Subject: Isolating switches for our washed-down motor lines

Our food plants need a wall-mounted, three-pole safety disconnect switch beside each large motor, so that a fitter can cut the power and lock it off before he works. The circuits are 600 V and 200 A, fused upstream, with motors up to 150 hp. We need 3,000 a year.

The switches are hosed daily with hot detergent: Type 4X and IP66, with nothing on the outside that rusts or flakes. They hang on 1/4 inch screws, which may not pierce the enclosure. The space is 850 mm high and 550 mm wide. With the handle at rest, nothing may stand more than 280 mm off the wall. Two people lift it, so 25 kg at most.

Supply comes from above and load leaves below, in copper cable from 6 AWG to 250 kcmil. The largest needs 165 mm of free run in front of its terminal. Our fitters cut their own conduit holes. Live parts of different phases need 25.4 mm through air and 50.8 mm over surfaces.

With the door shut, the fitter must see that all three phases are open. He locks the handle at OFF, and also the door, with padlocks of 1/4 inch shackle. The door may open only at OFF, unless an electrician overrides it with a tool, and must then swing back at least 150 degrees. The switch must not go ON with the door open.

It is worked a few times a week with one gloved hand, so 100 N at the grip at most. A slow or timid hand must not slow the break. People also force handles: allow for 250 N at the grip.

Our switchgear works will build it. Moulds are acceptable, but there is no money for large press tools. The works cost should stay under 600 dollars.

# The design

**What the brief loads**

Three things size the switch. The contacts carry 200 A and break a motor. The handle takes 250 N; at the middle of the grip, 201 mm from the shaft, that is 50 N m. The hose decides the outside, and every hole in it is a possible leak.

**Handle on the side, poles beside it**

A handle on the door is the first alternative. The door's face stands 222 mm off the wall, which leaves 58 mm inside the 280. A grip 30 mm thick then leaves 28 mm for gloved fingers, and the shaft needs a coupling that parts whenever the door opens. I put the handle on the right wall. It costs 85 mm of width, which the 550 allows, and the shaft stays with the box. Behind the grip 85 - 30 = 55 mm are free for a glove, 50 mm where the door's edge stands 4.5 mm out, and 34 mm over the upper latch at ON. A flatter arm that cost only 49 mm would leave 19 mm, 14 mm and nothing. So the arm slopes out by 55 mm before it passes under its guard.

The box is 425 x 690 x 215 mm. Supply lugs face up and load lugs face down, so the cables run straight in. Top and bottom stay clear for the fitter's conduit holes, but for an earth stud and a hasp at the bottom right.

**Contacts that can be seen**

A bought moulded-case switch would be cheaper to fit, but it hides its contacts. I use three copper blades, 4 x 32 mm, on one rotor. At OFF they point at two windows in the door. A heel on each blade stays in the load jaw, so only the line end breaks. The gap there is about 22 mm, from the heel's corner to the line jaw.

Each jaw is two sprung copper fingers of 2 x 25 mm. At the bolt hole a pair still has 2 x 2 x (25 - 5.5) = 78 mm², or 2.6 A/mm².

The poles stand 75 mm apart. The straps are 62 mm wide, so spacing by open air alone would need a pitch of 87 mm and a box 25 mm wider, with nothing between neighbouring arcs. Moulded walls and barriers make the path longer instead. In front of each line jaw an arc chute holds five steel splitter plates, which divide and cool the arc. Gas leaves at the top.

**A break that ignores the hand**

If handle and blades were joined directly, a timid hand would draw the arc slowly. A spring toggle tied to the blades is no better: the hand would still pull them all the way to dead centre. So the spring throws a drive plate, and the plate meets the blades late.

The plate turns 115 degrees and the blades only 48, which leaves 67 degrees of lost motion. Opening, dead centre comes after 45 degrees, so the plate's crank pin strikes the rotor's cam 22 degrees past it, already moving. The spring then gives 541 N x 16.4 mm = 9 N m. Jaw friction is about 3.5 N m with greased contacts, an estimate still to be tested. Closing, the hand moves the blades 3 degrees to dead centre and up to 8 more, until the spring beats the friction and does the rest.

The main spring has 3.5 mm wire, 20 mm outside diameter and 19 active coils, about 17.6 N/mm. It is squeezed 7 mm at OFF and 34 mm at dead centre: 130 N and 600 N. Its peak torque is about 11 N m.

The driver on the shaft has a slot that lets the pin run 70 degrees ahead of the hand. From dead centre the pin has 45 degrees to go when closing, but 70 when opening. With a slot of 54, a hand that stops could hold back the blades' last 16 degrees, from a gap of about 16 mm on. The cam lands on a polyurethane buffer. A light second toggle holds the handle at either end with 2 N m.

If contacts weld, the plate stops 48 degrees short of OFF. The handle has 35 degrees of free travel, so it stops 48 - 35 = 13 degrees short. A wide padlock opening, which took a shackle from 17 degrees on, would let a welded switch be locked off. So guard and arm have only a slot of 27 x 13 mm each, and the two lie over each other at OFF. A 1/4 inch shackle passes both only within about 5 degrees of OFF, even when it leans. Its other leg goes round the arm's edge outside the guard's rim, at least 22 mm away. The arm's slot ends under the guard. If it showed beyond the rim, a shackle could tie arm and guard at 13 degrees, with one leg beside the arm and the other through its slot. As it is, the shackle would have to span the whole arm, 44 mm between the middles of its legs, and a common padlock spans 26. Under 250 N, play and twist eat into the 8 degrees between; whether enough is left is to be tested with the blades fixed at ON.

**The door asks the plate, not the handle**

One lever rides on the drive plate. At OFF the plate lifts it clear. Away from OFF its hook drops behind a catch on the door. With the door open it falls further and blocks the plate. For the override, an electrician takes a sealed screw out of the right wall and lifts the lever with a 4 mm rod.

**A box for the hose**

Painted steel flakes. A moulded plastic box of this size needs a large press and tool. Stainless 304, cut by laser and folded, needs neither. Box and door take about 1.14 m² of sheet: 13.5 kg at 1.5 mm. At 2 mm they would gain 4.5 kg and pass the 25 kg limit, so 1.5 mm it is.

The body is one strip for bottom, back and top, with two sides welded in. Brackets, hinges, latches and pan are welded on, so no fixing pierces the back. The brackets have keyholes for 1/4 inch or M6 screws. The door squeezes a 6 mm foam gasket to 4 mm. An O-ring closes the shaft's passage.

**Where the 600 dollars go**

Only the outside and the pieces joined to it need stainless. Inside, frame and cover are powder-coated mild steel, and the linkage is zinc plated or blackened. Lugs are sawn from aluminium extrusion, which costs less than machined copper.

Most sheet pieces are lasered and folded, so holes keep clear of bends. The arm's padlock slot is an exception: it starts 5 mm from a bend and may pull a little out of shape there, but at 13 mm wide it still passes a 1/4 inch shackle. The punched pan puts all its holes in one setting. Small blanking dies pay off for the copper pieces. Phenolic bases, chutes and rotor are pressed, with one degree of draft and cored backs. Shafts, posts and pins are turned, with their fits cut in one chucking.

Hinges, draw latches, weld nuts, lug screws, ground bar, sintered bush, O-rings and standard screws are bought.

**Assembly**

1. Weld pan, brackets and fittings to the body and sides, then weld the sides in. Hang the door; fit panes and gasket.
2. Build the operator on the bench, with its springs, and try it.
3. Hold the handle under its guard, slide the shaft through the loose bush into it, screw the frame down and tighten the bush.
4. Join jaws, straps, lugs and bases. Lay in the rotor and close it with the chutes.
5. Slide the rotor's dogs into the cam and screw the bases to the pan.

**Check against the brief**

- Space: met. 748 of 850 mm high and 520 of 550 mm wide; the grip stands 250 mm off the wall at OFF and 253 mm at ON, of 280. In mid-swing it reaches about 341 mm, the price of the side handle.
- Mass: not shown yet. The estimate is 24 kg against 25; to be weighed before release.
- 200 A heating, breaking a 150 hp motor at 600 V, and wear at a few throws a week: to be tested.
- Type 4X and IP66: to be tested. Outside metal is bare stainless, with one bronze bush. Hot alkaline detergent can craze the polycarbonate panes; unless a trial with the plants' own detergent clears them, they must become laminated glass, held by frames, since glass takes no screws.
- Mounting: met. Keyholes take 1/4 inch screws; none of them pierces the box.
- Cables: met as drawn. The bore is 16.5 mm for a 14.6 mm conductor and the line side has 166 mm, only 1 mm to spare, so the box height and the pan's place in it must be held.
- Phase spacing: estimated at 27 mm through air and 56 mm over surfaces, against 25.4 and 50.8; to be traced in the model before moulds are cut, and to be measured on the first mouldings.
- Seeing the break: met, with a weakness. At OFF the blades stand 34 mm out of their chutes; at ON they lie inside. The middle and right blades lie at the two edges of the right-hand window, and each is best seen from slightly to one side.
- Padlocks: met at handle and door while the contacts are sound. On welded contacts the handle stops 13 degrees from OFF and a shackle passes both slots only within 5; whether the 8 between outlast a forced handle is to be tested, with the padlocks in use. These may have at most 25 mm between their legs, so that none spans the arm. A padlock hung in the guard alone, beside the arm, holds nothing: the handle still goes to ON. This stays open: at 13 degrees a shackle fits there, so under the guard the arm must be widened to cover the guard's slot.
- Door interlock and override: met by layout. At ON the handle is in the way of the upper latch; to undo it, the electrician eases the handle back about 15 degrees, within its free travel.
- Door swing: met, 187 degrees against 150. There its edge meets the hinge leaves, which must not be forced.
- Hand force: met before friction. (11 + 2) N m / 0.201 m = 65 N, and about 80 N at the inner end of the grip, against 100. That leaves 3.5 N m for pivots and O-ring; to be measured.
- Room for a glove: not settled, 50 mm at the door's edge and 34 mm over the upper latch; to be tried with gloves at OFF and ON.
- Break independent of the hand: met by layout; the driver's slot of 70 degrees covers the plate's whole flight from dead centre to OFF. Closing, the handle meets its stop 115 - 70 - 35 = 10 degrees past dead centre. There the spring gives 586 N x 7.7 mm = 4.5 N m against 3.5 N m of jaw friction; whether it takes over by then is to be tested, and so is the speed, also with the handle held back.
- 250 N at the grip: the shaft's square sees about 71 MPa in twist and 25 MPa in bending. The arm's slope sees about 116 MPa in twist, close to where soft 304 yields, so it must be thicker: 5 mm sheet instead of 4 would bring it to about 75 MPa. On welded contacts the 50 N m also twist the rotor between its pockets; that stress is still to be worked out. The arm, the interlock lever and the guard's welds are to be tested.
- Chute fixing: one screw, to the left of the blade, holds each chute against the rotor's kick at OFF. Its pull-out is to be tested.
- Tooling: met; no large press tools.
- Cost: not costed; to be added up against the 600 dollars before release. Mild steel inside, extruded lugs and folded sheet serve it.

design.py (build123d, millimetres) builds the pieces and their assembly, and ends with product, the parts list, where each made piece names the folder of its shop programs. Part 1 of 2:

FILE: design.py
"""Safety disconnect switch: three poles, 200 A, 600 V, for a circuit that is fused upstream."""
from math import asin, atan2, cos, degrees, hypot, radians, sin, tan

from build123d import *

# Sizes run as the switch hangs: x to the right, y up, z out from the wall.

# Enclosure
T = 1.5  # stainless sheet, bent with one thickness as the inside radius
W, H, D = 425, 690, 215
RIM, DRIP_LIP = 13, 10
LAP, SEAM = 18, 0.2
BRACKET_W, BRACKET_H, BRACKET_LAP, BRACKET_X, KEYHOLE_PITCH = 120, 29, 18, 106, 47
PAN_W, PAN_Z, PAN_FACE, PAN_ENDS, PAN_STEP, PAN_NOTCH = 351, 12, (116, 581), (88, 606), 5, 12
PIP_D, PIP_H = 4, 1.2
SPARE_LARGE = [(305, 194), (305, 220)]
TONGUE_AT, TONGUE_WINDOW, TONGUE_W, TONGUE_L = (201, 265), (18, 21), 8, 10
EARTH_STUD_AT = (394, 24)
GROUND_AT, GROUND_BAR, GROUND_PITCH, GROUND_PORT, GROUND_PORT_Z = (60, 170), (16, 76, 16), 15, 8, 6

# Door
DOOR_OPEN, DOOR_PAST, DOOR_GAP, DOOR_Z, DOOR_EDGE = 160, 27, 3, D + 4, 17
DOOR_DRAW = 0.1  # degrees that the latches draw it into the gasket as they pass dead centre
GASKET_W, GASKET_T = 16, 6
FITTING_Y = (H / 2 - 265, H / 2 + 265)  # hinges and latches
HINGE_X, HINGE_Z, HINGE_L, KNUCKLE_D, HINGE_PIN = -5, 196, 54, 9.5, 5
LIP_W, LIP_Z, LIP_OUT, LIP_SLOPE = 50, 186, 14, 13
LIP_RAKE = 20  # the lips lean toward the door's face, so the latch hooks can't slip off
LATCH_W, LATCH_Z, LATCH_PIVOT, BAIL_PIVOT = 45, 150, (0, 16), (-10, 14)
WINDOW_X, WINDOW_Y, WINDOW, WINDOW_SCREWS = (191, 293), 500, (78, 57), (66, 76)
PANE, PANE_T, PANE_RIM, PANE_BOSS, PANE_PILOT = (94, 92), 3, 6, 7, (2.3, 9)
PANE_SEAL_T, PANE_GAP = 3, 2
DOOR_PINS = [(W / 2, 305), (W / 2, 420)]
HASP_X, HASP_Z, HASP_W, HASP_L, HASP_FOOT = 400, 194, 24, 21, 21
CATCH_X, CATCH_Y, CATCH_W, CATCH_L, CATCH_TIP, CATCH_T = 380, 510.5, 20, 73, 8.5, 2.5

# Poles, each about its blade's plane and the height of the rotor
AXIS_Y, AXIS_Z, POLE_X, POLE_PITCH, POLES = 440, 102, 180, 75, 3
DRAFT, PLAY = 1, 0.3
BASE_L, BASE_R, BASE_TOP, BASE_WALL = -50, 20, 97, 2.5
FLOOR_Z, LINE_Z, LOAD_Z, DECK = 32, 44, 78, 5
LEFT_WALL_Z, BARRIER_Z, BARRIER_END = 100, 146, -97
EAR_AT, EAR_R, EAR_T, EYE_AT, PEG_AT = (-38.5, 111), 12, 12, (-45.5, 41), (-9, -60)
FOOT_AT, FOOT_Z, SADDLE_RELIEF, CHEEK_Z = (-40.5, 27), 17, (23, 2), AXIS_Z + 6
CHUTE_W, CHUTE_Y, CHUTE_Z, CHUTE_WALL = 39, (-8, 119), (89, 150), 3
CHUTE_SCREW, CHUTE_TAB_Z, CHUTE_TAB_T, SHIELD_Y = (-28, 28), 112, 12, 47
SPLITTER, SPLITTER_T, SPLITTER_Y = (34, 44), 1.5, 76
SPLITTER_Z = [113 + 7 * k for k in range(5)]
CLIP_SCREW, CLIP_Z, CLIP_T = (9.5, -26.5), 144, 3
STRAP_T, STRAP_L, STRAP_R, KERB_PLAY = 3, -46, 16, 0.25
LINE_FIX, LOAD_FIX = (-27, 87.6), (-24, -4)
LUG_W, LUG_L, LUG_H, LUG_TANG, LUG_TANG_T, WIRE_D, WIRE_Z, LUG_SCREW = 25, 21, 31, 15, 6, 16.5, 14.5, 16
LUG_KEY, KEY_PLAY, WIRE_SCREW_L, WIRE_POINT = (3, 2.5), 0.2, 20, 13.5
INSERT_AF, INSERT_L, INSERT_HEAD = 9, 9, (12, 1.2)
LINE_LUG, LOAD_LUG = (-33.5, 54), (-33.5, -34.5)  # 166 mm are left to bend the line cables; a 250 kcmil wire in a removable lug needs 165
LUG_MIDDLE, LUG_END = (LUG_TANG + LUG_L) / 2, LUG_TANG / 2 + LUG_L
JAW_T, JAW_L, JAW_FOOT, JAW_FLARE = 2, 25, 16, 25
JAW_H, JAW_BOLT_Z, LINE_JAW_H, LINE_BOLT_Z = 37, 17, 53, 26
LINE_JAW_Y, LOAD_JAW_Y, RIVETS, RIVET_HOLE = 74.5, 3.5, (20, 13), 4.2
JAW_SET = 0.2  # degrees that each finger leans in until a blade spreads it; with its spring it then presses with 30 to 35 N
JAW_SPRING = dict(wire=1.3, outer=9.5, active_coils=4, free_length=18.2, fitted_length=13)
BLADE_T, BLADE_W, BLADE_L, BLADE_OFF, BLADE_ON = 4, 32, 93, 39, 87  # blades, heels and jaws run in synthetic contact grease
HEEL_R, HEEL, HEEL_CORNER = 44, (75, 116), (36, 126)
ROTOR_D, COLLAR_D, ROTOR_START, BOSS_D, BOSS_L, BOSS_OFF = 38, 42, -53, 18, 44, 12
ROTOR_POCKETS = (-13, 3)
ROTOR_CORE, FLANGE_D = 12, 61  # the web between the pockets, and the flange that carries the dogs
DOG, DOG_AT, DOG_PLAY, DOG_CORNER, DOG_FILLET, BLADE_HUB = (18, 13), 19, (PLAY, 1), 3, 3.5, (43, 12)
THROW = BLADE_ON - BLADE_OFF

# Operator, about the rotor's axis: sketches run out from the wall and up. All its pivots are greased.
# Opening, the drive plate strikes the rotor's cam 22 degrees past dead centre, with 9 N m against 3.5 of jaw friction.
# From dead centre it flies 45 degrees when closing and 70 when opening, and the handle's free travel leaves it 70.
SWING, DEAD_CENTRE, HANDLE_OFF, HANDLE_FREE = 115, 70, -58, 35
FRAME_T, COVER_X, FRAME_X, FRAME_FRONT, FRAME_TOP, FRAME_BOTTOM, SHELF = 2, 356, 384, 92, 66, -172, 102
FRAME_GAP = FRAME_X - COVER_X - 2 * FRAME_T
FRAME_SCREW = (367, 548)  # set to the left, so that a driver passes the interlock lever
STANDOFF_AT, STANDOFF = (406, 395), (7.1, 12)  # for the lower frame screw, which a driver reaches beside the finished operator
DRIVE_X, DRIVE_T, DRIVE_R, PLATE_BUSH_X, PLATE_BUSH = 372, 5, 46, 367.8, (20, 14)
RELIEF_R, POCKET_R, POCKET, LOBE = 37, 31, (28, 14), (57, 100)
CAM_X, CAM_T, CAM_R, CAM_FORK_R, CAM_HORN_R, CAM_RIM = 362.6, 5, 28.5, 41, 64, 5
DRIVER_X, DRIVER_T, DRIVER_HORN_R = 384.5, 4, 62
STOP_R, STOP_ANGLE, STOP_HEAD, STOP_D, STOP_SPIGOT, STOP_TAP, BUFFER = 56, 158, (20, 5), 16, (7.5, 1.8), 11, (12, 40, 13)
CRANK_R, CRANK_D, SEAT_R, SEAT_ANGLE = 35, 12, 160, -71
SEAT_D, SEAT_BODY, SEAT_FLAT, SEAT_BORE, SEAT_TIP = 20, 24, 6, 13, (8, 3)
ROD_T, ROD_W, ROD_EYE, ROD_SHOULDER, ROD_L = 3, 12, 22, 32, 172
BIAS_X, BIAS_R, BIAS_SEAT_R, BIAS_ANGLE, BIAS_D, BIAS_COLLAR, BIAS_FIT, BIAS_GROOVE = 395, 21, 90, -122, 8, 12, 0.03, (6, 0.8)
BIAS_SEAT_D, BIAS_BODY, BIAS_FLAT, BIAS_BORE, BIAS_OUT = 12, 15, 4, 7, 7
BIAS_ROD_W, BIAS_EYE, BIAS_SHOULDER, BIAS_ROD_L = 6, 15, 12, 92
POST_D, POST_COLLAR, POST_COLLAR_L, POST_GROOVE = 10, 15, 5.9, (8, 1.1)
LEVER_T, LEVER_PIVOT, LEVER_SEAT, LEVER_NOSE, LEVER_DROP, LEVER_EYE = 3, (-22, 72), (22, 8), 5, 16, (22.5, -3)
DEFEAT_AT = (0, 66)
SHAFT_D, SHAFT_PLAY, SHAFT_SEAT, SHAFT_SQUARE = 20, 0.1, 17, 15
TIP_X, TIP_D, TIP_PLAY, TIP_CLIP, TIP_GROOVE, HUB_D, HUB_T = 359.2, 14, 0.04, 2, (10, 1.3), 30, 5
SEAL_X, SEAL_GROOVE, SHAFT_TAP, CHAMFER = 431, (16.7, 2.7), 14, 0.5
BUSH_D, BUSH_L, BUSH_THREAD, BUSH_PITCH, BUSH_IN, BUSH_FLOAT = 42, 11, 27, 1.5, 17, 1
BUSH_RELIEF, BUSH_LAND, BUSH_LEAD, BUSH_GROOVE, BUSH_PIN = (24.8, 3), 1.2, (0.7, 1.5), (32, 37.4, 1.5), (4, 5, 6)
ARM_X, ARM_T, ARM_W, ARM_JOG, TANG = 438, 4, 38, 55, (16, 43)
GRIP_R, GRIP_L, GRIP_NECK, GRIP_END, GRIP_WALL = 165, 72, (30, 18), (46, 26), 2
GUARD_T, GUARD_OUT, GUARD_R, GUARD_CENTRE, GUARD_LEG, GUARD_SPAN, GUARD_FOOT = 3, 79, 116, (-8, -8), 44, 224, 24


def polar(r, angle):
    return r * cos(radians(angle)), r * sin(radians(angle))


def bearing(a, b):
    """Distance and angle from a to b."""
    return hypot(b[0] - a[0], b[1] - a[1]), degrees(atan2(b[1] - a[1], b[0] - a[0]))


POLE_XS = [POLE_X + k * POLE_PITCH for k in range(POLES)]
SPARE = [(x + EAR_AT[0], y) for x in POLE_XS for y in (248, 311, 345)] + [(x + 12, y) for x in POLE_XS for y in (146, 210, 245)]
SPARE += [(117, 146), (117, 245), (111, 257)]
PIPS = [(x - 23, y) for x in POLE_XS for y in (239, 302, 336, 542)] + [(x - 3, y) for x in POLE_XS for y in (157, 221, 255)] + [(102, 255)]
BASE_SCREWS = [(x + dx, AXIS_Y + dy) for dx, dy in (EAR_AT, FOOT_AT) for x in POLE_XS]
GROUND_SCREWS = [(GROUND_AT[0], GROUND_AT[1] + 2 * s * GROUND_PITCH) for s in (-1, 1)]
PAN_NUTS = [*BASE_SCREWS, FRAME_SCREW, *GROUND_SCREWS]
PAN_HOLES = {5: SPARE, 6: PAN_NUTS, 7: SPARE_LARGE}  # by diameter; the spare ones are for fuse bases
CRANK_OFF, LOST_MOTION, STOP = SEAT_ANGLE - DEAD_CENTRE, SWING - THROW, polar(STOP_R, STOP_ANGLE)
CRANK, SEAT = polar(CRANK_R, CRANK_OFF), polar(SEAT_R, SEAT_ANGLE)
BIAS, BIAS_SEAT = polar(BIAS_R, BIAS_ANGLE - SWING / 2), polar(BIAS_SEAT_R, BIAS_ANGLE)
(ROD_SPAN, ROD_ANGLE), (BIAS_SPAN, BIAS_ROD_ANGLE) = bearing(CRANK, SEAT), bearing(BIAS, BIAS_SEAT)
ROD_X, LEVER_X = (COVER_X + FRAME_X) / 2, DRIVE_X + DRIVE_T / 2
POSTS = [LEVER_PIVOT, (-17, -88)]
SPIGOT = (LEVER_PIVOT[0] + LEVER_SEAT[0], LEVER_PIVOT[1] + LEVER_SEAT[1])
MAIN_SPRING = dict(wire=3.5, outer=20, active_coils=19, free_length=119, fitted_length=round(ROD_SPAN - ROD_SHOULDER - 2 - SEAT_FLAT, 2))
BIAS_SPRING = dict(wire=1.8, outer=11.5, active_coils=22, free_length=84, fitted_length=round(BIAS_SPAN - BIAS_SHOULDER - BIAS_FLAT, 2))
LEVER_SPRING = dict(wire=0.9, outer=9, active_coils=8, free_length=33, fitted_length=SHELF - FRAME_T - SPIGOT[1])
SHAFT_L, SHAFT_STEP, SEAL_Z = ARM_X + ARM_T + HUB_T - 0.2 - TIP_X, DRIVER_X + DRIVER_T - TIP_X, SEAL_X - TIP_X - SEAL_GROOVE[1] / 2
TIP_L, CRANK_L = FRAME_X + 0.2 - TIP_X, DRIVER_X + DRIVER_T - CAM_X - 0.3
POST_CLIP, STOP_L = POST_COLLAR_L + LEVER_T + 0.2, FRAME_GAP + FRAME_T
BIAS_STEP = BIAS_X - ROD_T / 2 - 0.2 - DRIVER_X - DRIVER_T
BIAS_CLIP = BIAS_STEP + ROD_T + 0.4
BIAS_L, SEAT_HALF, SEAT_END, BIAS_Z = BIAS_CLIP + 2.5, FRAME_GAP / 2 - 0.2, FRAME_GAP / 2 + FRAME_T, BIAS_X - ROD_X
LOW = (Align.CENTER, Align.CENTER, Align.MIN)
HIGH = (Align.CENTER, Align.CENTER, Align.MAX)


# Features

def fold(plane, points, t, start, end, radius=None):
    """A strip t thick, bent along the centre line through points, from start to end along the plane's normal."""
    with BuildPart() as strip:
        with BuildSketch(plane.offset(start)):
            with BuildLine():
                FilletPolyline(*points, radius=(radius or t) + t / 2)
            trace(line_width=t)
        extrude(amount=end - start)
    return strip.part


def flange(a, b, height, t=T):
    """A square flange up or down to z = height, on a plate that stands on z = 0 and lies left of its edge a to b."""
    back = Vector(a) - Vector(b)
    plane = Plane(b, x_dir=(-back.Y, back.X, 0), z_dir=back)
    return fold(plane, [(-1, t / 2), (1.5 * t, t / 2), (1.5 * t, height)], t, 0, back.length)


def slab(x0, x1, y0, y1, z0, z1):
    return Solid.make_box(x1 - x0, y1 - y0, z1 - z0, Plane((x0, y0, z0)))


def drafted(x0, x1, y0, y1, z0, z1):
    """A block with these sizes at z1, which widens toward z0 by the draft."""
    grow = 2 * abs(z1 - z0) * tan(radians(DRAFT))
    with BuildPart() as block:
        with BuildSketch():
            Rectangle(x1 - x0 + grow, y1 - y0 + grow)
        extrude(amount=abs(z1 - z0), taper=DRAFT)
    return Pos((x0 + x1) / 2, (y0 + y1) / 2, z0) * Rot(180 * (z1 < z0), 0, 0) * block.part


def boss(at, d, z0, z1):
    """A round boss or core pin, d across at z1, which widens toward z0 by the draft."""
    high = abs(z1 - z0)
    return Solid.make_cone(d / 2 + high * tan(radians(DRAFT)), d / 2, high, Plane((*at, z0), z_dir=(0, 0, z1 - z0)))


def outline(points, radius):
    with BuildSketch() as face:
        with BuildLine():
            FilletPolyline(*points, radius=radius, close=True)
        make_face()
    return face.sketch


def arc_slot(r, start, sweep, width):
    with BuildSketch() as face:
        SlotArc(Edge.make_circle(r, start_angle=0, end_angle=sweep), width, rotation=start)
    return face.sketch


def turned(points):
    """A piece turned about z, from its (radius, z) profile."""
    with BuildPart() as piece:
        with BuildSketch(Plane.XZ):
            Polygon(*points, align=None)
        revolve(axis=Axis.Z)
    return piece.part


# Enclosure

def make_body():
    """Bottom, back and top in one strip, with the lower rim and the drip lip. The installer cuts the holes for his conduit hubs."""
    e = T / 2
    with BuildPart() as body:
        add(fold(Plane.YZ, [(RIM, D - e), (e, D - e), (e, e), (H - e, e), (H - e, D - e), (H + DRIP_LIP, D - e)], T, T, W - T))
        for x in (0, W - RIM - SEAM):
            add(slab(x, x + RIM + SEAM, 0, RIM, D - 2 * T, D), mode=Mode.SUBTRACT)
    return body.part


def make_left_side():
    """Its flanges lap inside the body. The corners are welded shut and ground flush for the gasket; the bead is left off."""
    x0, x1, y = 2 * T + SEAM, D - 2 * T, H / 2 - 3 * T
    with BuildPart() as side:
        add(slab(0, x1, -y, y, 0, T))
        add([flange((x1, -y), (x1, y), RIM), flange((x1, y), (x0, y), LAP), flange((x0, -y), (x1, -y), LAP)])
        add(slab(D - T, D, T + SEAM - H / 2, H / 2 - T - SEAM, 2 * T, RIM))
    return side.part


def make_right_side():
    with BuildPart() as side:
        add(make_left_side())
        with Locations((AXIS_Z, AXIS_Y - H / 2)):
            Hole(BUSH_THREAD / 2 + BUSH_FLOAT)  # the bush floats into line with the frame before its nut is tightened
        with Locations((AXIS_Z + DEFEAT_AT[0], AXIS_Y + DEFEAT_AT[1] - H / 2)):
            Hole(3.3)  # with its screw out, a 4 mm rod lifts the interlock lever from outside
    return side.part


def make_bracket():
    """Two at the top and two at the bottom."""
    with BuildPart() as bracket:
        with BuildSketch() as face:
            with Locations((0, (BRACKET_H - BRACKET_LAP) / 2)):
                Rectangle(BRACKET_W, BRACKET_H + BRACKET_LAP)
            fillet(face.vertices().group_by(Axis.Y)[-1], 15)
            fillet(face.vertices().group_by(Axis.Y)[0], 3)
            with GridLocations(KEYHOLE_PITCH, 0, 3, 1):  # keyholes for M6 or 1/4 inch screws
                with Locations((0, 12)):
                    Circle(6.5, mode=Mode.SUBTRACT)
                with Locations((0, 17)):
                    SlotOverall(12, 7, rotation=90, mode=Mode.SUBTRACT)
        extrude(amount=T)
    return bracket.part


def make_pan():
    (y0, y1), low, high = PAN_FACE, 1.5 * T, PAN_Z - T / 2
    x, y = TONGUE_AT
    with BuildPart() as pan:
        with BuildSketch(Plane.YZ.offset((W - PAN_W) / 2)):
            with BuildLine() as line:
                Polyline((PAN_ENDS[0], low), (y0 - PAN_STEP, low), (y0, high), (y1, high), (y1 + PAN_STEP, low), (PAN_ENDS[1], low))
                fillet(line.vertices().sort_by(Axis.X)[1:-1], 1.5 * T)
            trace(line_width=T)
        extrude(amount=PAN_W)
        x0, x1 = (W - PAN_W) / 2, (W + PAN_W) / 2
        for a, b in (((x1, y0 + PAN_NOTCH), (x1, y1 - PAN_NOTCH)), ((x0, y1 - PAN_NOTCH), (x0, y0 + PAN_NOTCH))):  # edges turned down onto the back
            add(Pos(0, 0, PAN_Z - T) * flange(a, b, 2 * T - PAN_Z))
        for d, places in PAN_HOLES.items():
            with Locations(*places):
                Hole(d / 2)
        for z, mode in ((PAN_Z, Mode.ADD), (PAN_Z - T, Mode.SUBTRACT)):
            with Locations(*[(*p, z + PIP_H) for p in PIPS]):
                Cone(PIP_D / 2 + T, PIP_D / 2, T, align=HIGH, mode=mode)
        add(slab(x - TONGUE_WINDOW[0] / 2, x + TONGUE_WINDOW[0] / 2, y, y + TONGUE_WINDOW[1], 0, PAN_Z), mode=Mode.SUBTRACT)
        rise = polar(TONGUE_L, 30)
        add(fold(Plane.YZ, [(y - 1, high), (y + 2, high), (y + 2 + rise[0], high + rise[1])], T, x - TONGUE_W / 2, x + TONGUE_W / 2))
    return pan.part


def make_hasp():
    with BuildPart() as hasp:
        with BuildSketch():
            add(outline([(-HASP_W / 2, 2 * T - HASP_L), (HASP_W / 2, 2 * T - HASP_L), (HASP_W / 2, 10), (-HASP_W / 2, 10)], 10))
            Rectangle(HASP_W, 20, align=(Align.CENTER, Align.MIN), mode=Mode.SUBTRACT)
            with Locations((0, -9)):
                SlotOverall(12, 11, rotation=90, mode=Mode.SUBTRACT)  # for a padlock with a 1/4 inch shackle
        extrude(amount=T)
        add(flange((HASP_W / 2, 0), (-HASP_W / 2, 0), HASP_FOOT))
        add(slab(-HASP_W / 2 - 6, HASP_W / 2 + 6, T, 2 * T, 7, HASP_FOOT))
    return hasp.part


# Door, about its inner face

def lip_face(out):
    """z of the face that a latch hook pulls on, so far out from the right wall."""
    return LIP_Z - T / 2 + T / 2 / cos(radians(LIP_RAKE)) + (out - DOOR_GAP - T / 2) * tan(radians(LIP_RAKE))

def make_door():
    x0, x1, y0, y1 = T - DOOR_GAP, W + DOOR_GAP - T, T - DOOR_GAP, H + DRIP_LIP + DOOR_GAP - T
    corners = [(x0, y0), (x1, y0), (x1, y1), (x0, y1)]
    lip, edge = LIP_Z - DOOR_Z - T / 2, x1 + 1.5 * T
    with BuildPart() as door:
        add(slab(x0, x1, y0, y1, 0, T))
        for k in range(4):
            add(flange(corners[k], corners[(k + 1) % 4], -DOOR_EDGE))
        for y in (y0 - 2 * T, y1 + T):  # the edges are welded at the corners; the bead is left off
            add(slab(x0 - 2 * T, x1 + 2 * T, y, y + T, -DOOR_EDGE, -T))
        for x in (x0 - 2 * T, x1 + T):
            add(slab(x, x + T, y0 - T + SEAM, y1 + T - SEAM, -DOOR_EDGE, -T))
        for y in FITTING_Y:  # lips for the latches
            with BuildSketch(Plane.YZ.offset(x1 + T)):
                a, b = LIP_W / 2, LIP_W / 2 + LIP_SLOPE
                Polygon((y - b, -DOOR_EDGE), (y - a, lip + 4), (y + a, lip + 4), (y + b, -DOOR_EDGE), align=None)
            extrude(amount=T)
            add(fold(Plane.ZX, [(lip + 5, edge), (lip, edge), (lip_face(LIP_OUT) - DOOR_Z - T / 2 / cos(radians(LIP_RAKE)), W + LIP_OUT)], T, y - a, y + a))
        with BuildSketch():
            with Locations(*[(x, WINDOW_Y) for x in WINDOW_X]):
                RectangleRounded(*WINDOW, 7)
                with GridLocations(*WINDOW_SCREWS, 2, 2):
                    Circle(1.7)
        extrude(amount=T, mode=Mode.SUBTRACT)
    return door.part


def make_gasket(length):
    """Drawn at its free thickness; the shut door squeezes it by a third."""
    with BuildPart() as strip:
        Box(length, GASKET_W, GASKET_T, align=HIGH)
    return strip.part


GASKET_LONG, GASKET_SHORT = H + DRIP_LIP + 2 * (DOOR_GAP - T), W + 2 * (DOOR_GAP - T - GASKET_W)


def make_long_gasket():
    return make_gasket(GASKET_LONG)


def make_short_gasket():
    return make_gasket(GASKET_SHORT)


def make_pane_seal():
    with BuildPart() as seal:
        with BuildSketch():
            RectangleRounded(*PANE, 8)
            RectangleRounded(*WINDOW, 7, mode=Mode.SUBTRACT)
            with GridLocations(*WINDOW_SCREWS, 2, 2):
                Circle(PANE_BOSS / 2 + 0.2, mode=Mode.SUBTRACT)
        extrude(amount=PANE_SEAL_T)
    return seal.part


def pane_pilots():
    return [boss(tuple(at.position)[:2], PANE_PILOT[0], -PANE_GAP, PANE_PILOT[1] - PANE_GAP) for at in GridLocations(*WINDOW_SCREWS, 2, 2)]

def make_pane():
    """Its bosses stand on the door and set the seal's squeeze."""
    with BuildPart() as pane:
        with BuildSketch():
            RectangleRounded(*PANE, 8)
        extrude(amount=PANE_T + PANE_RIM, taper=DRAFT)
        with BuildSketch(Plane.XY.offset(PANE_T + PANE_RIM)):
            RectangleRounded(PANE[0] - 4.6, PANE[1] - 4.6, 5.7)
        extrude(amount=-PANE_RIM, taper=DRAFT, mode=Mode.SUBTRACT)
        add([boss(tuple(at.position)[:2], PANE_BOSS, 0, z) for at in GridLocations(*WINDOW_SCREWS, 2, 2) for z in (-PANE_GAP, PANE_T + PANE_RIM)])
        add(pane_pilots(), mode=Mode.SUBTRACT)
    return pane.part


def make_catch():
    with BuildPart() as catch:
        add(fold(Plane.YZ, [(-20, -CATCH_T / 2), (0, -CATCH_T / 2), (0, -CATCH_L), (CATCH_TIP, -CATCH_L)], CATCH_T, -CATCH_W / 2, CATCH_W / 2))
    return catch.part


def hinge_leaf(knuckles, x, z0, z1):
    """One leaf of the butt hinge, about its pin, with the door shut."""
    pitch = HINGE_L / 5
    with BuildPart() as leaf:
        add(slab(x, x + T, -HINGE_L / 2, HINGE_L / 2, z0, z1))
        for k in knuckles:
            y, long = (k - 2) * pitch, pitch - 0.3 * (k % 2)
            add(slab(x, x + T, y - long / 2, y + long / 2, min(z0, 0), max(z1, 0)))
            with Locations(Location((0, y, 0), (90, 0, 0))):
                Cylinder(KNUCKLE_D / 2, long)
    return leaf.part


def make_box_leaf():
    with BuildPart() as leaf:
        add(hinge_leaf((1, 3), -HINGE_X - T, -26, -5.5))
        Cylinder(HINGE_PIN / 2, HINGE_L, rotation=(90, 0, 0))
    return leaf.part


def make_door_leaf():
    with BuildPart() as leaf:
        add(hinge_leaf((0, 2, 4), -HINGE_X - DOOR_GAP, 5.5, 16))
        Cylinder(HINGE_PIN / 2 + 0.05, HINGE_L, rotation=(90, 0, 0), mode=Mode.SUBTRACT)
    return leaf.part


def make_latch_base():
    """The draw latch lies along x, with its back on z = 0."""
    half = LATCH_W / 2 - 6
    with BuildPart() as base:
        with BuildSketch(Plane.XZ):
            with Locations(LATCH_PIVOT):
                Circle(4.5)
            Rectangle(9, LATCH_PIVOT[1], align=(Align.CENTER, Align.MIN))
        extrude(amount=half, both=True)
        add(slab(-5, 5, T - half, half - T, T, 30), mode=Mode.SUBTRACT)
        add(slab(-25, 4.5, -half, half, 0, T))
        with Locations(Location((0, 0, LATCH_PIVOT[1]), (90, 0, 0))):
            Cylinder(2, LATCH_W - 7)
    return base.part


def make_latch_lever():
    half, top = LATCH_W / 2 - 4, LATCH_PIVOT[1] + 6.5
    with BuildPart() as lever:
        with BuildSketch(Plane.XZ):
            add(outline([(6, top), (-55, top), (-55, top - 5), (-36, T), (-20, T), (6, 10)], 2))
            with Locations(LATCH_PIVOT, BAIL_PIVOT):
                Circle(2.05, mode=Mode.SUBTRACT)
        extrude(amount=half, both=True)
        add(slab(-60, 10, T - half, half - T, 0, top - T), mode=Mode.SUBTRACT)
        add(slab(-3, 10, T - half, half - T, 0, top), mode=Mode.SUBTRACT)
    return lever.part


def make_latch_hook():
    half, (x, z) = LATCH_W / 2, BAIL_PIVOT
    tip, throat, top = [(lip_face(out) - LATCH_Z, out) for out in (7, 15, 21)]
    with BuildPart() as hook:
        with BuildSketch(Plane.XZ):
            add(outline([(x - 5, z - 5), (x + 5, z - 5), (26, throat[1]), throat, tip, (tip[0] + 2.2, tip[1]), (top[0] + 2.2, top[1]), (x - 5, z + 5)], 0.6))
        extrude(amount=half, both=True)
        with BuildSketch(Plane.XZ):
            Polygon((x - 6, tip[1]), tip, top, (x - 6, top[1]), align=None)
        extrude(amount=half - 2, both=True, mode=Mode.SUBTRACT)
        with Locations(*[Location((x, s * (half - 3), z), (90, 0, 0)) for s in (-1, 1)]):
            Cylinder(2, 5)
    return hook.part


# Poles

def base_hollows():
    """The coring from behind, under the lugs' inserts and round the bosses of the strap screws."""
    with BuildPart() as hollows:
        for x0, x1, y0, y1, z in ((-45, 14, -58, -28, LOAD_Z - INSERT_L), (-45, 15, -15, 17, FLOOR_Z - DECK), (-17, 15, 16, 28, FLOOR_Z - DECK), (-31, -25, 24, 33, LINE_Z - DECK),
                                  (-45, -22, 38, 92, LINE_Z - INSERT_L), (-17, 15, 38, 92, LINE_Z - DECK)):
            add(drafted(x0, x1, y0, y1, PAN_Z, z))
        add([drafted(LINE_FIX[0] - 5, -20, LINE_FIX[1] - 5, BASE_TOP, LINE_Z - 1, LINE_Z - 17), boss(LOAD_FIX, 10, FLOOR_Z - 1, FLOOR_Z - 17)], mode=Mode.SUBTRACT)
    return hollows.part


def make_base():
    x0, x1, wall, saddle = BASE_L, BASE_R, BASE_WALL, ROTOR_D / 2 + PLAY
    with BuildPart() as base:
        add(drafted(x0, x0 + wall, -66, BASE_TOP, PAN_Z, LEFT_WALL_Z))
        add(drafted(x1 - wall, x1, -30, BASE_TOP, PAN_Z, CHUTE_Z[0]))
        add(drafted(x1 - wall - 0.5, x1 - 0.5, -30, -16, PAN_Z, CHEEK_Z))  # the right saddle's cheek carries the rotor from below when the blades land at OFF
        add(drafted(-20, x1, BASE_TOP - 3, BASE_TOP, PAN_Z, CHUTE_Z[0]))
        for y0, y1, z in ((-63, -25, LOAD_Z), (-30, 40, FLOOR_Z), (33, BASE_TOP, LINE_Z)):
            add(drafted(x0 + 1, x1 - 1, y0, y1, PAN_Z, z))
            for a, b in ((x0 + 1, STRAP_L - KERB_PLAY), (STRAP_R + KERB_PLAY, x1 - 1)):  # kerbs that hold a strap against the wire screw's torque
                add(drafted(a, b, y0 + 2, y1 - 2, z - 1, z + STRAP_T))
        add(drafted(x1 - wall, x1, BARRIER_END, -25, PAN_Z, BARRIER_Z))  # barrier between the load lugs, with two beads
        with BuildSketch(Plane.YZ.offset(10)):
            Polygon((-65, BARRIER_Z), (-38, 119), (-20, 119), (-20, BARRIER_Z), align=None)
        extrude(amount=15, mode=Mode.SUBTRACT)
        for y in (BARRIER_END + 2, -68):
            add(boss((x1 - 2, y), 4.5, PAN_Z, BARRIER_Z))
        add(drafted(CLIP_SCREW[0] - 4.5, x1 - 0.5, CLIP_SCREW[1] - 5.5, CLIP_SCREW[1] + 3.5, PAN_Z, CLIP_Z))
        add(drafted(CHUTE_SCREW[0] - 5, CHUTE_SCREW[0] + 5, CHUTE_SCREW[1] - 5, CHUTE_SCREW[1] + 6, PAN_Z, CHUTE_TAB_Z))
        add(drafted(x0 + 1, CHUTE_SCREW[0] + 4, FOOT_AT[1] - 8, FOOT_AT[1] + 8, FLOOR_Z - 1, LINE_Z))  # the earthed foot screw lies in a well, 37 mm over the surface from live copper
        add(boss(EYE_AT, 8, LINE_Z, LEFT_WALL_Z))  # eye for accessories
        add(boss(PEG_AT, 4, LOAD_Z, LOAD_Z + 7))  # peg beside the load lug
        with BuildSketch(Plane.XY.offset(PAN_Z)):
            with Locations((EAR_AT[0], EAR_AT[1] - EAR_R)):
                SlotCenterToCenter(2 * EAR_R, 2 * EAR_R, rotation=90)
            with Locations((EAR_AT[0], BASE_TOP - 20)):
                Rectangle(40, 40, mode=Mode.SUBTRACT)
        extrude(amount=EAR_T, taper=DRAFT)
        with BuildSketch(Plane.YZ.offset(x0 - 0.5)):  # half-round pad on the left wall
            with Locations((0, PAN_Z)):
                Ellipse(16, 26)
            with Locations((0, PAN_Z - 20)):
                Rectangle(40, 40, mode=Mode.SUBTRACT)
        add(extrude(amount=-3, mode=Mode.PRIVATE) & drafted(x0 - 2.5, x0 + 1, -20, 20, PAN_Z, 40))
        add(base_hollows(), mode=Mode.SUBTRACT)
        add(drafted(x0 - 3, x0 + wall + 1, -25, 21, LEFT_WALL_Z, 90), mode=Mode.SUBTRACT)
        add(drafted(x1 - 2 * wall, x1 + wall, -saddle, saddle, CHEEK_Z, AXIS_Z), mode=Mode.SUBTRACT)
        with Locations(Location((0, 0, AXIS_Z), (0, 90, 0))):  # saddles for the rotor
            Cylinder(saddle, 120, mode=Mode.SUBTRACT)
            relief = Cylinder(SADDLE_RELIEF[0], 120, mode=Mode.PRIVATE)  # the left one bears on its upper half only, which keeps 50.8 mm of creepage to the load lug
        add(relief & drafted(x0 - 3, x0 + wall + 1, -25, SADDLE_RELIEF[1], LEFT_WALL_Z, LOAD_Z), mode=Mode.SUBTRACT)
        add([boss(EYE_AT, 3.5, LEFT_WALL_Z, 90), boss(EAR_AT, 5.5, PAN_Z + EAR_T, PAN_Z), boss(FOOT_AT, 5.5, FOOT_Z, PAN_Z), boss(FOOT_AT, 10.3, LINE_Z, FOOT_Z)], mode=Mode.SUBTRACT)
        for at, z in ((LINE_LUG, LINE_Z), (LOAD_LUG, LOAD_Z)):  # seats of the inserts
            with BuildSketch(Plane((*at, z))):
                RegularPolygon(INSERT_AF / 2 + 0.1, 6, major_radius=False)
            extrude(amount=-INSERT_L, mode=Mode.SUBTRACT)
        with Locations((0, LINE_JAW_Y, LINE_Z), (0, LOAD_JAW_Y, FLOOR_Z)), GridLocations(*RIVETS, 2, 2):  # room for the rivets' heads
            Cylinder(4, 2.8, align=HIGH, mode=Mode.SUBTRACT)
        for at, z, d, depth in ((LINE_FIX, LINE_Z, 3.6, 13), (LOAD_FIX, FLOOR_Z, 3.6, 13), (CHUTE_SCREW, CHUTE_TAB_Z, 3.6, 16), (CLIP_SCREW, CLIP_Z, 2.5, 9)):
            with Locations((*at, z)):
                Cylinder(d / 2, depth, align=HIGH, mode=Mode.SUBTRACT)
    return base.part


def chute_hollows():
    """All that opens to the back: the room round the jaw, and the reliefs behind tab and shield."""
    (z0, z1), half = CHUTE_Z, CHUTE_W / 2
    with BuildPart() as hollows:
        add(drafted(CHUTE_WALL - half, half - CHUTE_WALL, CHUTE_Y[0] - 5, SPLITTER_Y - 4, z0, z1 - CHUTE_WALL))
        add(drafted(-15, 15, SPLITTER_Y - 8, BASE_TOP, z0, SPLITTER_Z[0] - 1))
        add(drafted(-40, -half - 0.5, CHUTE_SCREW[1] - 12, CHUTE_SCREW[1] + 9, z0, CHUTE_TAB_Z))
        add(drafted(BASE_L, -half - 0.8, SHIELD_Y - 1, BASE_TOP + 1, z0, LEFT_WALL_Z - CHUTE_WALL))
        with BuildSketch(Plane.YZ):  # the side walls cap the rotor's bearings
            with Locations((0, AXIS_Z)):
                Circle(ROTOR_D / 2 + PLAY)
            Polygon((-20, z0), (20.5, z0), (19, AXIS_Z + 2), (-20, AXIS_Z + 2), align=None)
        extrude(amount=half + 3, both=True)
    return hollows.part


def chute_vent():
    """The flue, with a pair of grooves for each splitter plate. Behind the plates it is blind, so all gas passes between them."""
    z0, z1, top, half = CHUTE_Z[0] + CHUTE_WALL, CHUTE_Z[1] - CHUTE_WALL, CHUTE_Y[1] + 2, (SPLITTER[0] + PLAY) / 2
    with BuildPart() as vent:
        for low, high, y in ((SPLITTER_Z[0] - 2, z1 - 1, SPLITTER_Y - 6), (z0 + 1, SPLITTER_Z[0] - 6, BASE_TOP + CHUTE_WALL)):
            add(Rot(90, 0, 0) * drafted(-15, 15, low, high, -top, -y))
        add([slab(-half, half, SPLITTER_Y, top, z, z + SPLITTER_T + PLAY) for z in SPLITTER_Z])
    return vent.part


def make_chute():
    (z0, z1), half = CHUTE_Z, CHUTE_W / 2
    with BuildPart() as chute:
        add(drafted(-half, half, *CHUTE_Y, z0, z1))
        add(drafted(CHUTE_SCREW[0] - 6, -half, CHUTE_SCREW[1] - 8, CHUTE_SCREW[1] + 8, CHUTE_TAB_Z, CHUTE_TAB_Z + CHUTE_TAB_T))
        add(drafted(BASE_L + BASE_WALL + PLAY, -half, SHIELD_Y, BASE_TOP, LEFT_WALL_Z - CHUTE_WALL, LEFT_WALL_Z))  # shield over the line lug
        add([chute_hollows(), chute_vent()], mode=Mode.SUBTRACT)
        with BuildSketch(Plane.XY.offset(z1 - CHUTE_WALL - 1)):  # slot for the blade
            SlotOverall(2 * 87, 10, rotation=90)
            Rectangle(22, 2 * 49)
        extrude(amount=CHUTE_WALL + 1, mode=Mode.SUBTRACT)
        with BuildSketch(Plane.XY.offset(LEFT_WALL_Z - 3)):  # it passes the 8 mm hexagon key; a wired lug's screw lies 14 mm down, beyond a fingertip
            with Locations((LINE_LUG[0], LINE_LUG[1] + LUG_MIDDLE)):
                SlotOverall(30, 10, rotation=90)
        extrude(amount=3, mode=Mode.SUBTRACT)
        add(boss(CHUTE_SCREW, 4.6, CHUTE_TAB_Z + CHUTE_TAB_T, CHUTE_TAB_Z), mode=Mode.SUBTRACT)
    return chute.part


def make_splitter():
    half, high = SPLITTER[0] / 2, SPLITTER[1]
    with BuildPart() as plate:
        with BuildSketch():
            add(outline([(-half, 0), (-8, 0), (-3.5, 12), (-3.5, 22), (3.5, 22), (3.5, 12), (8, 0), (half, 0), (half, high), (-half, high)], 1))
        extrude(amount=SPLITTER_T)
    return plate.part


def make_clip():
    x, y = CLIP_SCREW
    with BuildPart() as clip:
        with BuildSketch():
            add(outline([(x - 4, y - 4), (x + 4, y - 4), (x + 4, -21), (27, -21), (27, 26), (21, 26), (21, -10), (x - 4, -10)], 2))
            with Locations(CLIP_SCREW):
                Circle(1.6, mode=Mode.SUBTRACT)
        extrude(amount=CLIP_T)
        add(drafted(22, 24, -18, 23, 0, -20))  # fin between the poles
    return clip.part


def make_line_strap():
    """A slot takes the lug's key."""
    y0, y1, key = LINE_LUG[1] - LUG_TANG / 2, BASE_TOP - 4.5, LINE_LUG[1] + LUG_END
    a, b = key - LUG_KEY[0] - KEY_PLAY, key + KEY_PLAY
    with BuildPart() as strap:
        with BuildSketch():
            add(outline([(STRAP_L, y0), (-16, y0), (STRAP_R, 60), (STRAP_R, y1), (-33, y1), (-33, b), (-19, b), (-19, a), (STRAP_L, a)], 1.5))
            with Locations((0, LINE_JAW_Y)), GridLocations(*RIVETS, 2, 2):
                Circle(RIVET_HOLE / 2, mode=Mode.SUBTRACT)
            for at, d in ((LINE_LUG, 6.6), (LINE_FIX, 4.5)):
                with Locations(at):
                    Circle(d / 2, mode=Mode.SUBTRACT)
        extrude(amount=STRAP_T)
    return strap.part


def make_load_strap():
    """The lug's key hooks over its end."""
    high, low, end = LOAD_Z + STRAP_T / 2, FLOOR_Z + STRAP_T / 2, LOAD_LUG[1] - LUG_END + LUG_KEY[0] + KEY_PLAY
    with BuildPart() as strap:
        add(fold(Plane.YZ, [(end, high), (-20.5, high), (-20.5, low), (17, low)], STRAP_T, STRAP_L, STRAP_R))
        with BuildSketch():
            add(outline([(STRAP_L, end), (-21, end), (-21, -33), (-4, -33), (-4, -13), (STRAP_R, -13), (STRAP_R, 17), (-20, 17), (-20, 9), (STRAP_L, 9)], 2))
            with Locations((0, LOAD_JAW_Y)), GridLocations(*RIVETS, 2, 2):
                Circle(RIVET_HOLE / 2, mode=Mode.SUBTRACT)
            for at, d in ((LOAD_LUG, 6.6), (LOAD_FIX, 4.5)):
                with Locations(at):
                    Circle(d / 2, mode=Mode.SUBTRACT)
        extrude(amount=2 * high, mode=Mode.INTERSECT)
    return strap.part


def make_jaw(high=JAW_H, bolt=JAW_BOLT_Z):
    """One of the two fingers that grip a blade, with a flare that leads it in. Riveted cold, so it keeps its temper, then set to a gauge."""
    x, flare = (BLADE_T + JAW_T) / 2, polar(7, JAW_FLARE)
    with BuildPart() as jaw:
        add(fold(Plane.ZX, [(JAW_T / 2, JAW_FOOT), (JAW_T / 2, x), (high, x), (high + flare[0], x + flare[1])], JAW_T, -JAW_L / 2, JAW_L / 2, radius=0.8 * JAW_T))
        with Locations(Location((0, 0, bolt), (0, 90, 0))):
            Hole(2.75)
        with Locations((RIVETS[0] / 2, 0)), GridLocations(0, RIVETS[1], 1, 2):
            Hole(RIVET_HOLE / 2, 2 * JAW_T)
    return jaw.part


def make_line_jaw():
    return make_jaw(LINE_JAW_H, LINE_BOLT_Z)


def lug_section():
    """The key under its mouth holds the lug against the wire screw's 31 N m."""
    y0, y1, (wide, deep) = LUG_TANG / 2, LUG_END, LUG_KEY
    return [(-y0, 0), (y1 - wide, 0), (y1 - wide, -deep), (y1, -deep), (y1, LUG_H), (y0, LUG_H), (y0, LUG_TANG_T), (-y0, LUG_TANG_T)]


def make_lug():
    with BuildPart() as lug:
        with BuildSketch(Plane.YZ):
            add(outline(lug_section(), 0.4))
        extrude(amount=LUG_W / 2, both=True)
        Hole(3.3)
        with Locations(Location((0, LUG_MIDDLE, WIRE_Z), (90, 0, 0))):  # takes 6 AWG to 250 kcmil wire
            Cylinder(WIRE_D / 2, LUG_L + 2, mode=Mode.SUBTRACT)
        with Locations((0, LUG_MIDDLE, LUG_H)):
            Hole(LUG_SCREW / 2, LUG_H - WIRE_Z)
    return lug.part


def make_blade():
    """Along x from the rotor's axis."""
    half = BLADE_W / 2
    with BuildPart() as blade:
        with BuildSketch() as face:
            with BuildLine():
                Polyline(polar(HEEL_R, HEEL[1]), polar(*HEEL_CORNER), polar(12, 142), polar(12, 220), (4, -half), (BLADE_L, -half), (BLADE_L, half), (12, half), polar(24, HEEL[0]), polar(HEEL_R, HEEL[0]))
                CenterArc((0, 0), HEEL_R, HEEL[0], HEEL[1] - HEEL[0])
            make_face()
            fillet(face.vertices(), 2)
            with Locations((8, 0)):
                Circle(3, mode=Mode.SUBTRACT)  # the rotor's resin keys through this hole
        extrude(amount=BLADE_T / 2, both=True)
    return blade.part


BLADE_PLACES = [Location(Plane.ZY.offset(-k * POLE_PITCH)) for k in range(POLES)]


def rotor_hollows():
    """The end collar is cored from behind."""
    return [drafted(-48, -36, y, y + 10, -COLLAR_D / 2 - 1, 8) for y in ROTOR_POCKETS]


def dog_section():
    """Its long sides are drafted from the parting plane."""
    long, wide = DOG[0] / 2, DOG[1] / 2
    tip = wide - long * tan(radians(DRAFT))
    with BuildSketch() as section:
        Polygon((wide, 0), (tip, long), (-tip, long), (-wide, 0), (-tip, -long), (tip, -long), align=None)
        fillet([corner for corner in section.vertices() if abs(corner.Y) > 1], DOG_CORNER)
    return section.sketch

def rotor_body():
    """Along x, with a hub and a boss for each blade along z."""
    r, end, cover = ROTOR_D / 2, TIP_X - 0.7 - POLE_X, COVER_X - POLE_X
    pockets = [(k * POLE_PITCH + x, 4.5, y) for k in range(POLES) for x in (-39, -26.5) for y in ROTOR_POCKETS][2:]
    pockets += [(k * POLE_PITCH + x, half, -5) for k in range(POLES) for x, half in ((-11.5, 4.5), (11.5, 4.5), (22.5, 1.5))][:-1]  # single ones under chutes and shields
    bands = [(k * POLE_PITCH + x, d / 2, wide / 2) for k in range(POLES) for x, d, wide in ((-41.5, COLLAR_D, 9), (0, *BLADE_HUB))]
    collars = [point for x, big, half in bands for point in ((r, x - half - 0.5), (big, x - half), (big, x + half), (r, x + half + 0.5))]
    with BuildPart() as rotor:
        add(Rot(0, 90, 0) * turned([(0, ROTOR_START), (r, ROTOR_START), *collars, (r, cover - 3.5), (FLANGE_D / 2, cover - 3), (FLANGE_D / 2, end), (0, end)]))
        with BuildSketch(Plane.XZ):  # draft on both ends
            slope = COLLAR_D * tan(radians(DRAFT))
            Polygon((ROTOR_START, 0), (ROTOR_START + slope, -COLLAR_D), (end - slope, -COLLAR_D), (end, 0), (end - slope, COLLAR_D), (ROTOR_START + slope, COLLAR_D), align=None)
        extrude(amount=COLLAR_D, both=True, mode=Mode.INTERSECT)
        with BuildSketch(Plane.YZ.offset(end - 1)):  # dogs that plug into the cam, with full fillets at the root
            with PolarLocations(DOG_AT, 2):
                add(dog_section())
        extrude(amount=CAM_X + CAM_T - PLAY - POLE_X - (end - 1))
        fillet([edge for edge in rotor.edges(Select.NEW) if edge.center().X < end + 1], DOG_FILLET)
        add([drafted(x - half, x + half, y, y + 10, s * (r + 3), s * ROTOR_CORE / 2) for x, half, y in pockets for s in (-1, 1)] + rotor_hollows(), mode=Mode.SUBTRACT)
        add([boss((k * POLE_PITCH, -BOSS_OFF), BOSS_D - 1.5, 0, BOSS_L) for k in range(POLES)])
    return rotor.part


def make_rotor():
    with BuildPart() as rotor:
        add(rotor_body())
        add([place * make_blade() for place in BLADE_PLACES], mode=Mode.SUBTRACT)
    return rotor.part

# Operator; z of these pieces points away from the handle

def make_frame():
    """It carries the posts, the shaft and both seat pins."""
    t, foot, low_foot = FRAME_T, PAN_Z - AXIS_Z + 2 * FRAME_T, T + STANDOFF[1] - AXIS_Z + 2 * FRAME_T
    top, shelf, front = FRAME_TOP - 2 * t, SHELF - 2 * t, FRAME_FRONT - t - 0.2
    with BuildPart() as frame:
        with BuildSketch():
            Polygon((foot, 116), (foot, 0), (foot + 5, 0), (foot + 5, -10), (low_foot, -10), (low_foot, -75), (-58, -91), (-35, -100), (14, -135), (20, FRAME_BOTTOM), (front - t, FRAME_BOTTOM), (front - t, -53),
                    (76, -53), (76, 6), (front - t, 6), (front - t, top), (38, top), (38, shelf), (-55, shelf), (-72, 116), align=None)
            for at, d in (((0, 0), TIP_D + 0.2), (SEAT, SEAT_D + PLAY), (BIAS_SEAT, BIAS_SEAT_D + PLAY), (STOP, STOP_D + 0.2), (DEFEAT_AT, 10), *[(p, 5.5) for p in POSTS]):
                with Locations(at):
                    Circle(d / 2, mode=Mode.SUBTRACT)
            add(arc_slot(CRANK_R, CRANK_OFF - 12, SWING + 24, CRANK_D + 2), mode=Mode.SUBTRACT)  # the crank pin passes out to the driver, with room to overrun into the buffer
        extrude(amount=t)
        add([flange((foot, 116), (foot, 0), 23, t), flange((low_foot, -10), (low_foot, -75), FRAME_X - STANDOFF_AT[0] - 7, t),
             flange((SPIGOT[0] + 12, shelf), (SPIGOT[0] - 16, shelf), 18, t), flange((front - t, top), (61, top), FRAME_GAP - 0.5, t)])
        with BuildSketch(Plane.ZX.offset(top)):  # the top flange is cut back for the interlock
            with Locations((FRAME_GAP + 2, 40)):
                RectangleRounded(32, 72, 10)
        extrude(amount=2 * t, mode=Mode.SUBTRACT)
        with Locations(*[Location((foot, y - AXIS_Y, FRAME_X - x), (0, 90, 0)) for x, y in (FRAME_SCREW, STANDOFF_AT)]):
            Cylinder(2.75, 6 * t, mode=Mode.SUBTRACT)
        with Locations(Location((SPIGOT[0], SHELF, FRAME_X - LEVER_X), (90, 0, 0))):  # tapped M4 for the spring's guide screw, which carries no load
            Cylinder(2, 3 * t, mode=Mode.SUBTRACT)
    return frame.part


def make_cover():
    """Its inner face is z = 0."""
    t, front, lip = FRAME_T, FRAME_FRONT - 2 * FRAME_T, -FRAME_GAP - FRAME_T
    with BuildPart() as cover:
        with BuildSketch():
            Polygon((front, FRAME_BOTTOM), (front, FRAME_TOP), (18, FRAME_TOP), (18, 71), (24, 71), (24, 99), (-36, 99), (-68, 32), (-68, -70), (-56, -90), (-28, -96), (-9, -108), (10, -128), (14, FRAME_BOTTOM), align=None)
            for at, d in (((0, 0), FLANGE_D + 1), (SEAT, SEAT_D + PLAY), (BIAS_SEAT, BIAS_SEAT_D + PLAY), (STOP, STOP_SPIGOT[0] + 0.2), *[(p, 5.5) for p in POSTS]):
                with Locations(at):
                    Circle(d / 2, mode=Mode.SUBTRACT)
            with Locations((SEAT[0], SEAT[1] + 12)):
                SlotOverall(24, 14, rotation=90, mode=Mode.SUBTRACT)
            with Locations((44.5, -43)):
                SlotOverall(29, 21, mode=Mode.SUBTRACT)
            with Locations((73, 35)):
                Rectangle(22, 38, mode=Mode.SUBTRACT)
            with Locations((56, -17), (56, -69)):
                Rectangle(24, 20, mode=Mode.SUBTRACT)
        extrude(amount=t)
        add([flange((front, FRAME_BOTTOM), (front, FRAME_TOP), lip + t, t), flange((24, 71), (24, 99), -11, t)])
        add(fold(Plane.ZX, [(lip + 4, front + 1.5 * t), (lip - t / 2, front + 1.5 * t), (lip - t / 2, front - 10)], t, -52, 5))
        for y in (-17, -69):  # lanced tabs for an auxiliary contact
            add(flange((44, y - 7), (44, y + 7), 20, t))
            with Locations(Location((44, y, 13), (0, 90, 0))):
                Cylinder(1.5, 6 * t, mode=Mode.SUBTRACT)
    return cover.part


def make_post():
    """Spacer and lever pivot; tapped M5 through."""
    r, z, (groove, wide) = POST_D / 2, POST_CLIP, POST_GROOVE
    return turned([(2.5, 0), (POST_COLLAR / 2, 0), (POST_COLLAR / 2, POST_COLLAR_L), (r, POST_COLLAR_L), (r, z), (groove / 2, z), (groove / 2, z + wide), (r, z + wide), (r, FRAME_GAP), (2.5, FRAME_GAP)])


def make_stop_post():
    """It sits in holes of frame and cover and carries the buffer; its head stops the driver. Tapped M5."""
    (head, high), (spigot, long), seat, z = STOP_HEAD, STOP_SPIGOT, BUFFER[0] / 2, STOP_L - BUFFER[2] - PLAY
    end = STOP_L + long
    return turned([(0, -high), (head / 2, -high), (head / 2, 0), (STOP_D / 2, 0), (STOP_D / 2, z), (seat, z), (seat, STOP_L), (spigot / 2, STOP_L), (spigot / 2, end),
                   (2.5, end), (2.5, end - STOP_TAP), (2.1, end - STOP_TAP), (2.1, end - STOP_TAP - 3), (0, end - STOP_TAP - 4.3)])


def make_buffer():
    """Polyurethane, 90 Shore A. It takes up each throw in 5 to 8 degrees of the cam."""
    return make_ring(*BUFFER)


def make_rotor_cam():
    """It turns on the shaft's tip with the rotor's dogs in it. The crank pin strikes its fork, and its horns land on the buffer."""
    half = degrees(asin(BUFFER[1] / 2 / STOP_R))
    off, on, fork = STOP_ANGLE + half, STOP_ANGLE - half - THROW, CRANK_OFF + LOST_MOTION
    with BuildPart() as cam:
        with BuildSketch():
            add(outline([polar(CAM_R - 4, off - 20), polar(CAM_FORK_R - 4, off), polar(CAM_HORN_R, off), polar(CAM_HORN_R, off + 9), polar(CAM_FORK_R + 2, CRANK_OFF - 4), polar(CAM_R - 4, CRANK_OFF)], 2))
            add(outline([polar(CAM_R - 4, on - 50), polar(CAM_HORN_R, on - 9), polar(CAM_HORN_R, on), polar(CAM_FORK_R - 4, on), polar(CAM_R - 4, on + 20)], 2))
            add(outline([polar(CAM_R - 4, fork), polar(CAM_FORK_R + 2, fork + 4), polar(CAM_FORK_R + 2, fork + 24), polar(CAM_R - 4, fork + 65)], 2))
            Circle(CAM_R)
            with PolarLocations(DOG_AT, 2, BLADE_OFF + 90):
                RectangleRounded(DOG[0] + 2 * CAM_RIM, DOG[1] + 2 * CAM_RIM, 2 * CAM_RIM, rotation=90)
                RectangleRounded(DOG[0] + DOG_PLAY[0], DOG[1] + DOG_PLAY[1], DOG_CORNER, rotation=90, mode=Mode.SUBTRACT)
            add(arc_slot(CRANK_R, CRANK_OFF, LOST_MOTION, CRANK_D + 0.05), mode=Mode.SUBTRACT)
            Circle(TIP_D / 2 + 0.1, mode=Mode.SUBTRACT)
        extrude(amount=CAM_T)
    return cam.part


def make_driver():
    """Fast on the shaft, outside the frame. It pushes the crank pin over dead centre, and its slot lets the pin fly ahead of the hand."""
    with BuildPart() as driver:
        with BuildSketch():
            for end, side in ((STOP_ANGLE, 1), (STOP_ANGLE - SWING, -1)):  # horns that stop the handle at OFF and ON
                add(outline([polar(r, end + side * angle) for r, angle in ((40, 8), (DRIVER_HORN_R, 7), (DRIVER_HORN_R, 20), (40, 40))], 2))
            Circle(DRIVE_R - 0.5)
            add(arc_slot(STOP_R, STOP_ANGLE - SWING, SWING, STOP_HEAD[0] + 0.05), mode=Mode.SUBTRACT)
            add(arc_slot(CRANK_R, CRANK_OFF - HANDLE_FREE, 2 * HANDLE_FREE, CRANK_D + PLAY), mode=Mode.SUBTRACT)
            Circle(SHAFT_SEAT / 2 + 0.1, mode=Mode.SUBTRACT)
            with Locations(BIAS):
                Circle(BIAS_D / 2, mode=Mode.SUBTRACT)
        extrude(amount=DRIVER_T)
    return driver.part


def make_drive_plate():
    """It turns on its bush on the shaft's tip, and the main spring throws it. Its lobe lifts the interlock lever at OFF."""
    with BuildPart() as plate:
        with BuildSketch():
            Circle(RELIEF_R)
            with BuildSketch(mode=Mode.PRIVATE) as lobe:  # undercut where it lands on the lever's tail
                Circle(DRIVE_R)
                Polygon((0, 0), polar(POCKET_R, POCKET[0]), polar(DRIVE_R + 2, LOBE[0]), polar(2 * DRIVE_R, 80), polar(DRIVE_R + 2, LOBE[1] + 1), polar(RELIEF_R - 2, LOBE[1] - 13), align=None, mode=Mode.INTERSECT)
            add(lobe.sketch)
            Polygon(polar(DRIVE_R, POCKET[1]), polar(DRIVE_R + 2, LOBE[0]), polar(POCKET_R, POCKET[0]), polar(POCKET_R, POCKET[1]), align=None, mode=Mode.SUBTRACT)  # with the door open the lever's nose drops in here
            with Locations(CRANK):
                Circle(CRANK_D)
                Circle(CRANK_D / 2 + 0.1, mode=Mode.SUBTRACT)
            Circle(PLATE_BUSH[0] / 2, mode=Mode.SUBTRACT)
        extrude(amount=DRIVE_T)
    return plate.part


def make_crank_pin():
    """It runs from the driver through frame, plate and rod into the cam."""
    with BuildPart() as pin:
        Cylinder(CRANK_D / 2, CRANK_L, align=LOW)
        chamfer(pin.edges().filter_by(GeomType.CIRCLE).sort_by(Axis.Z)[-1], CHAMFER)
    return pin.part
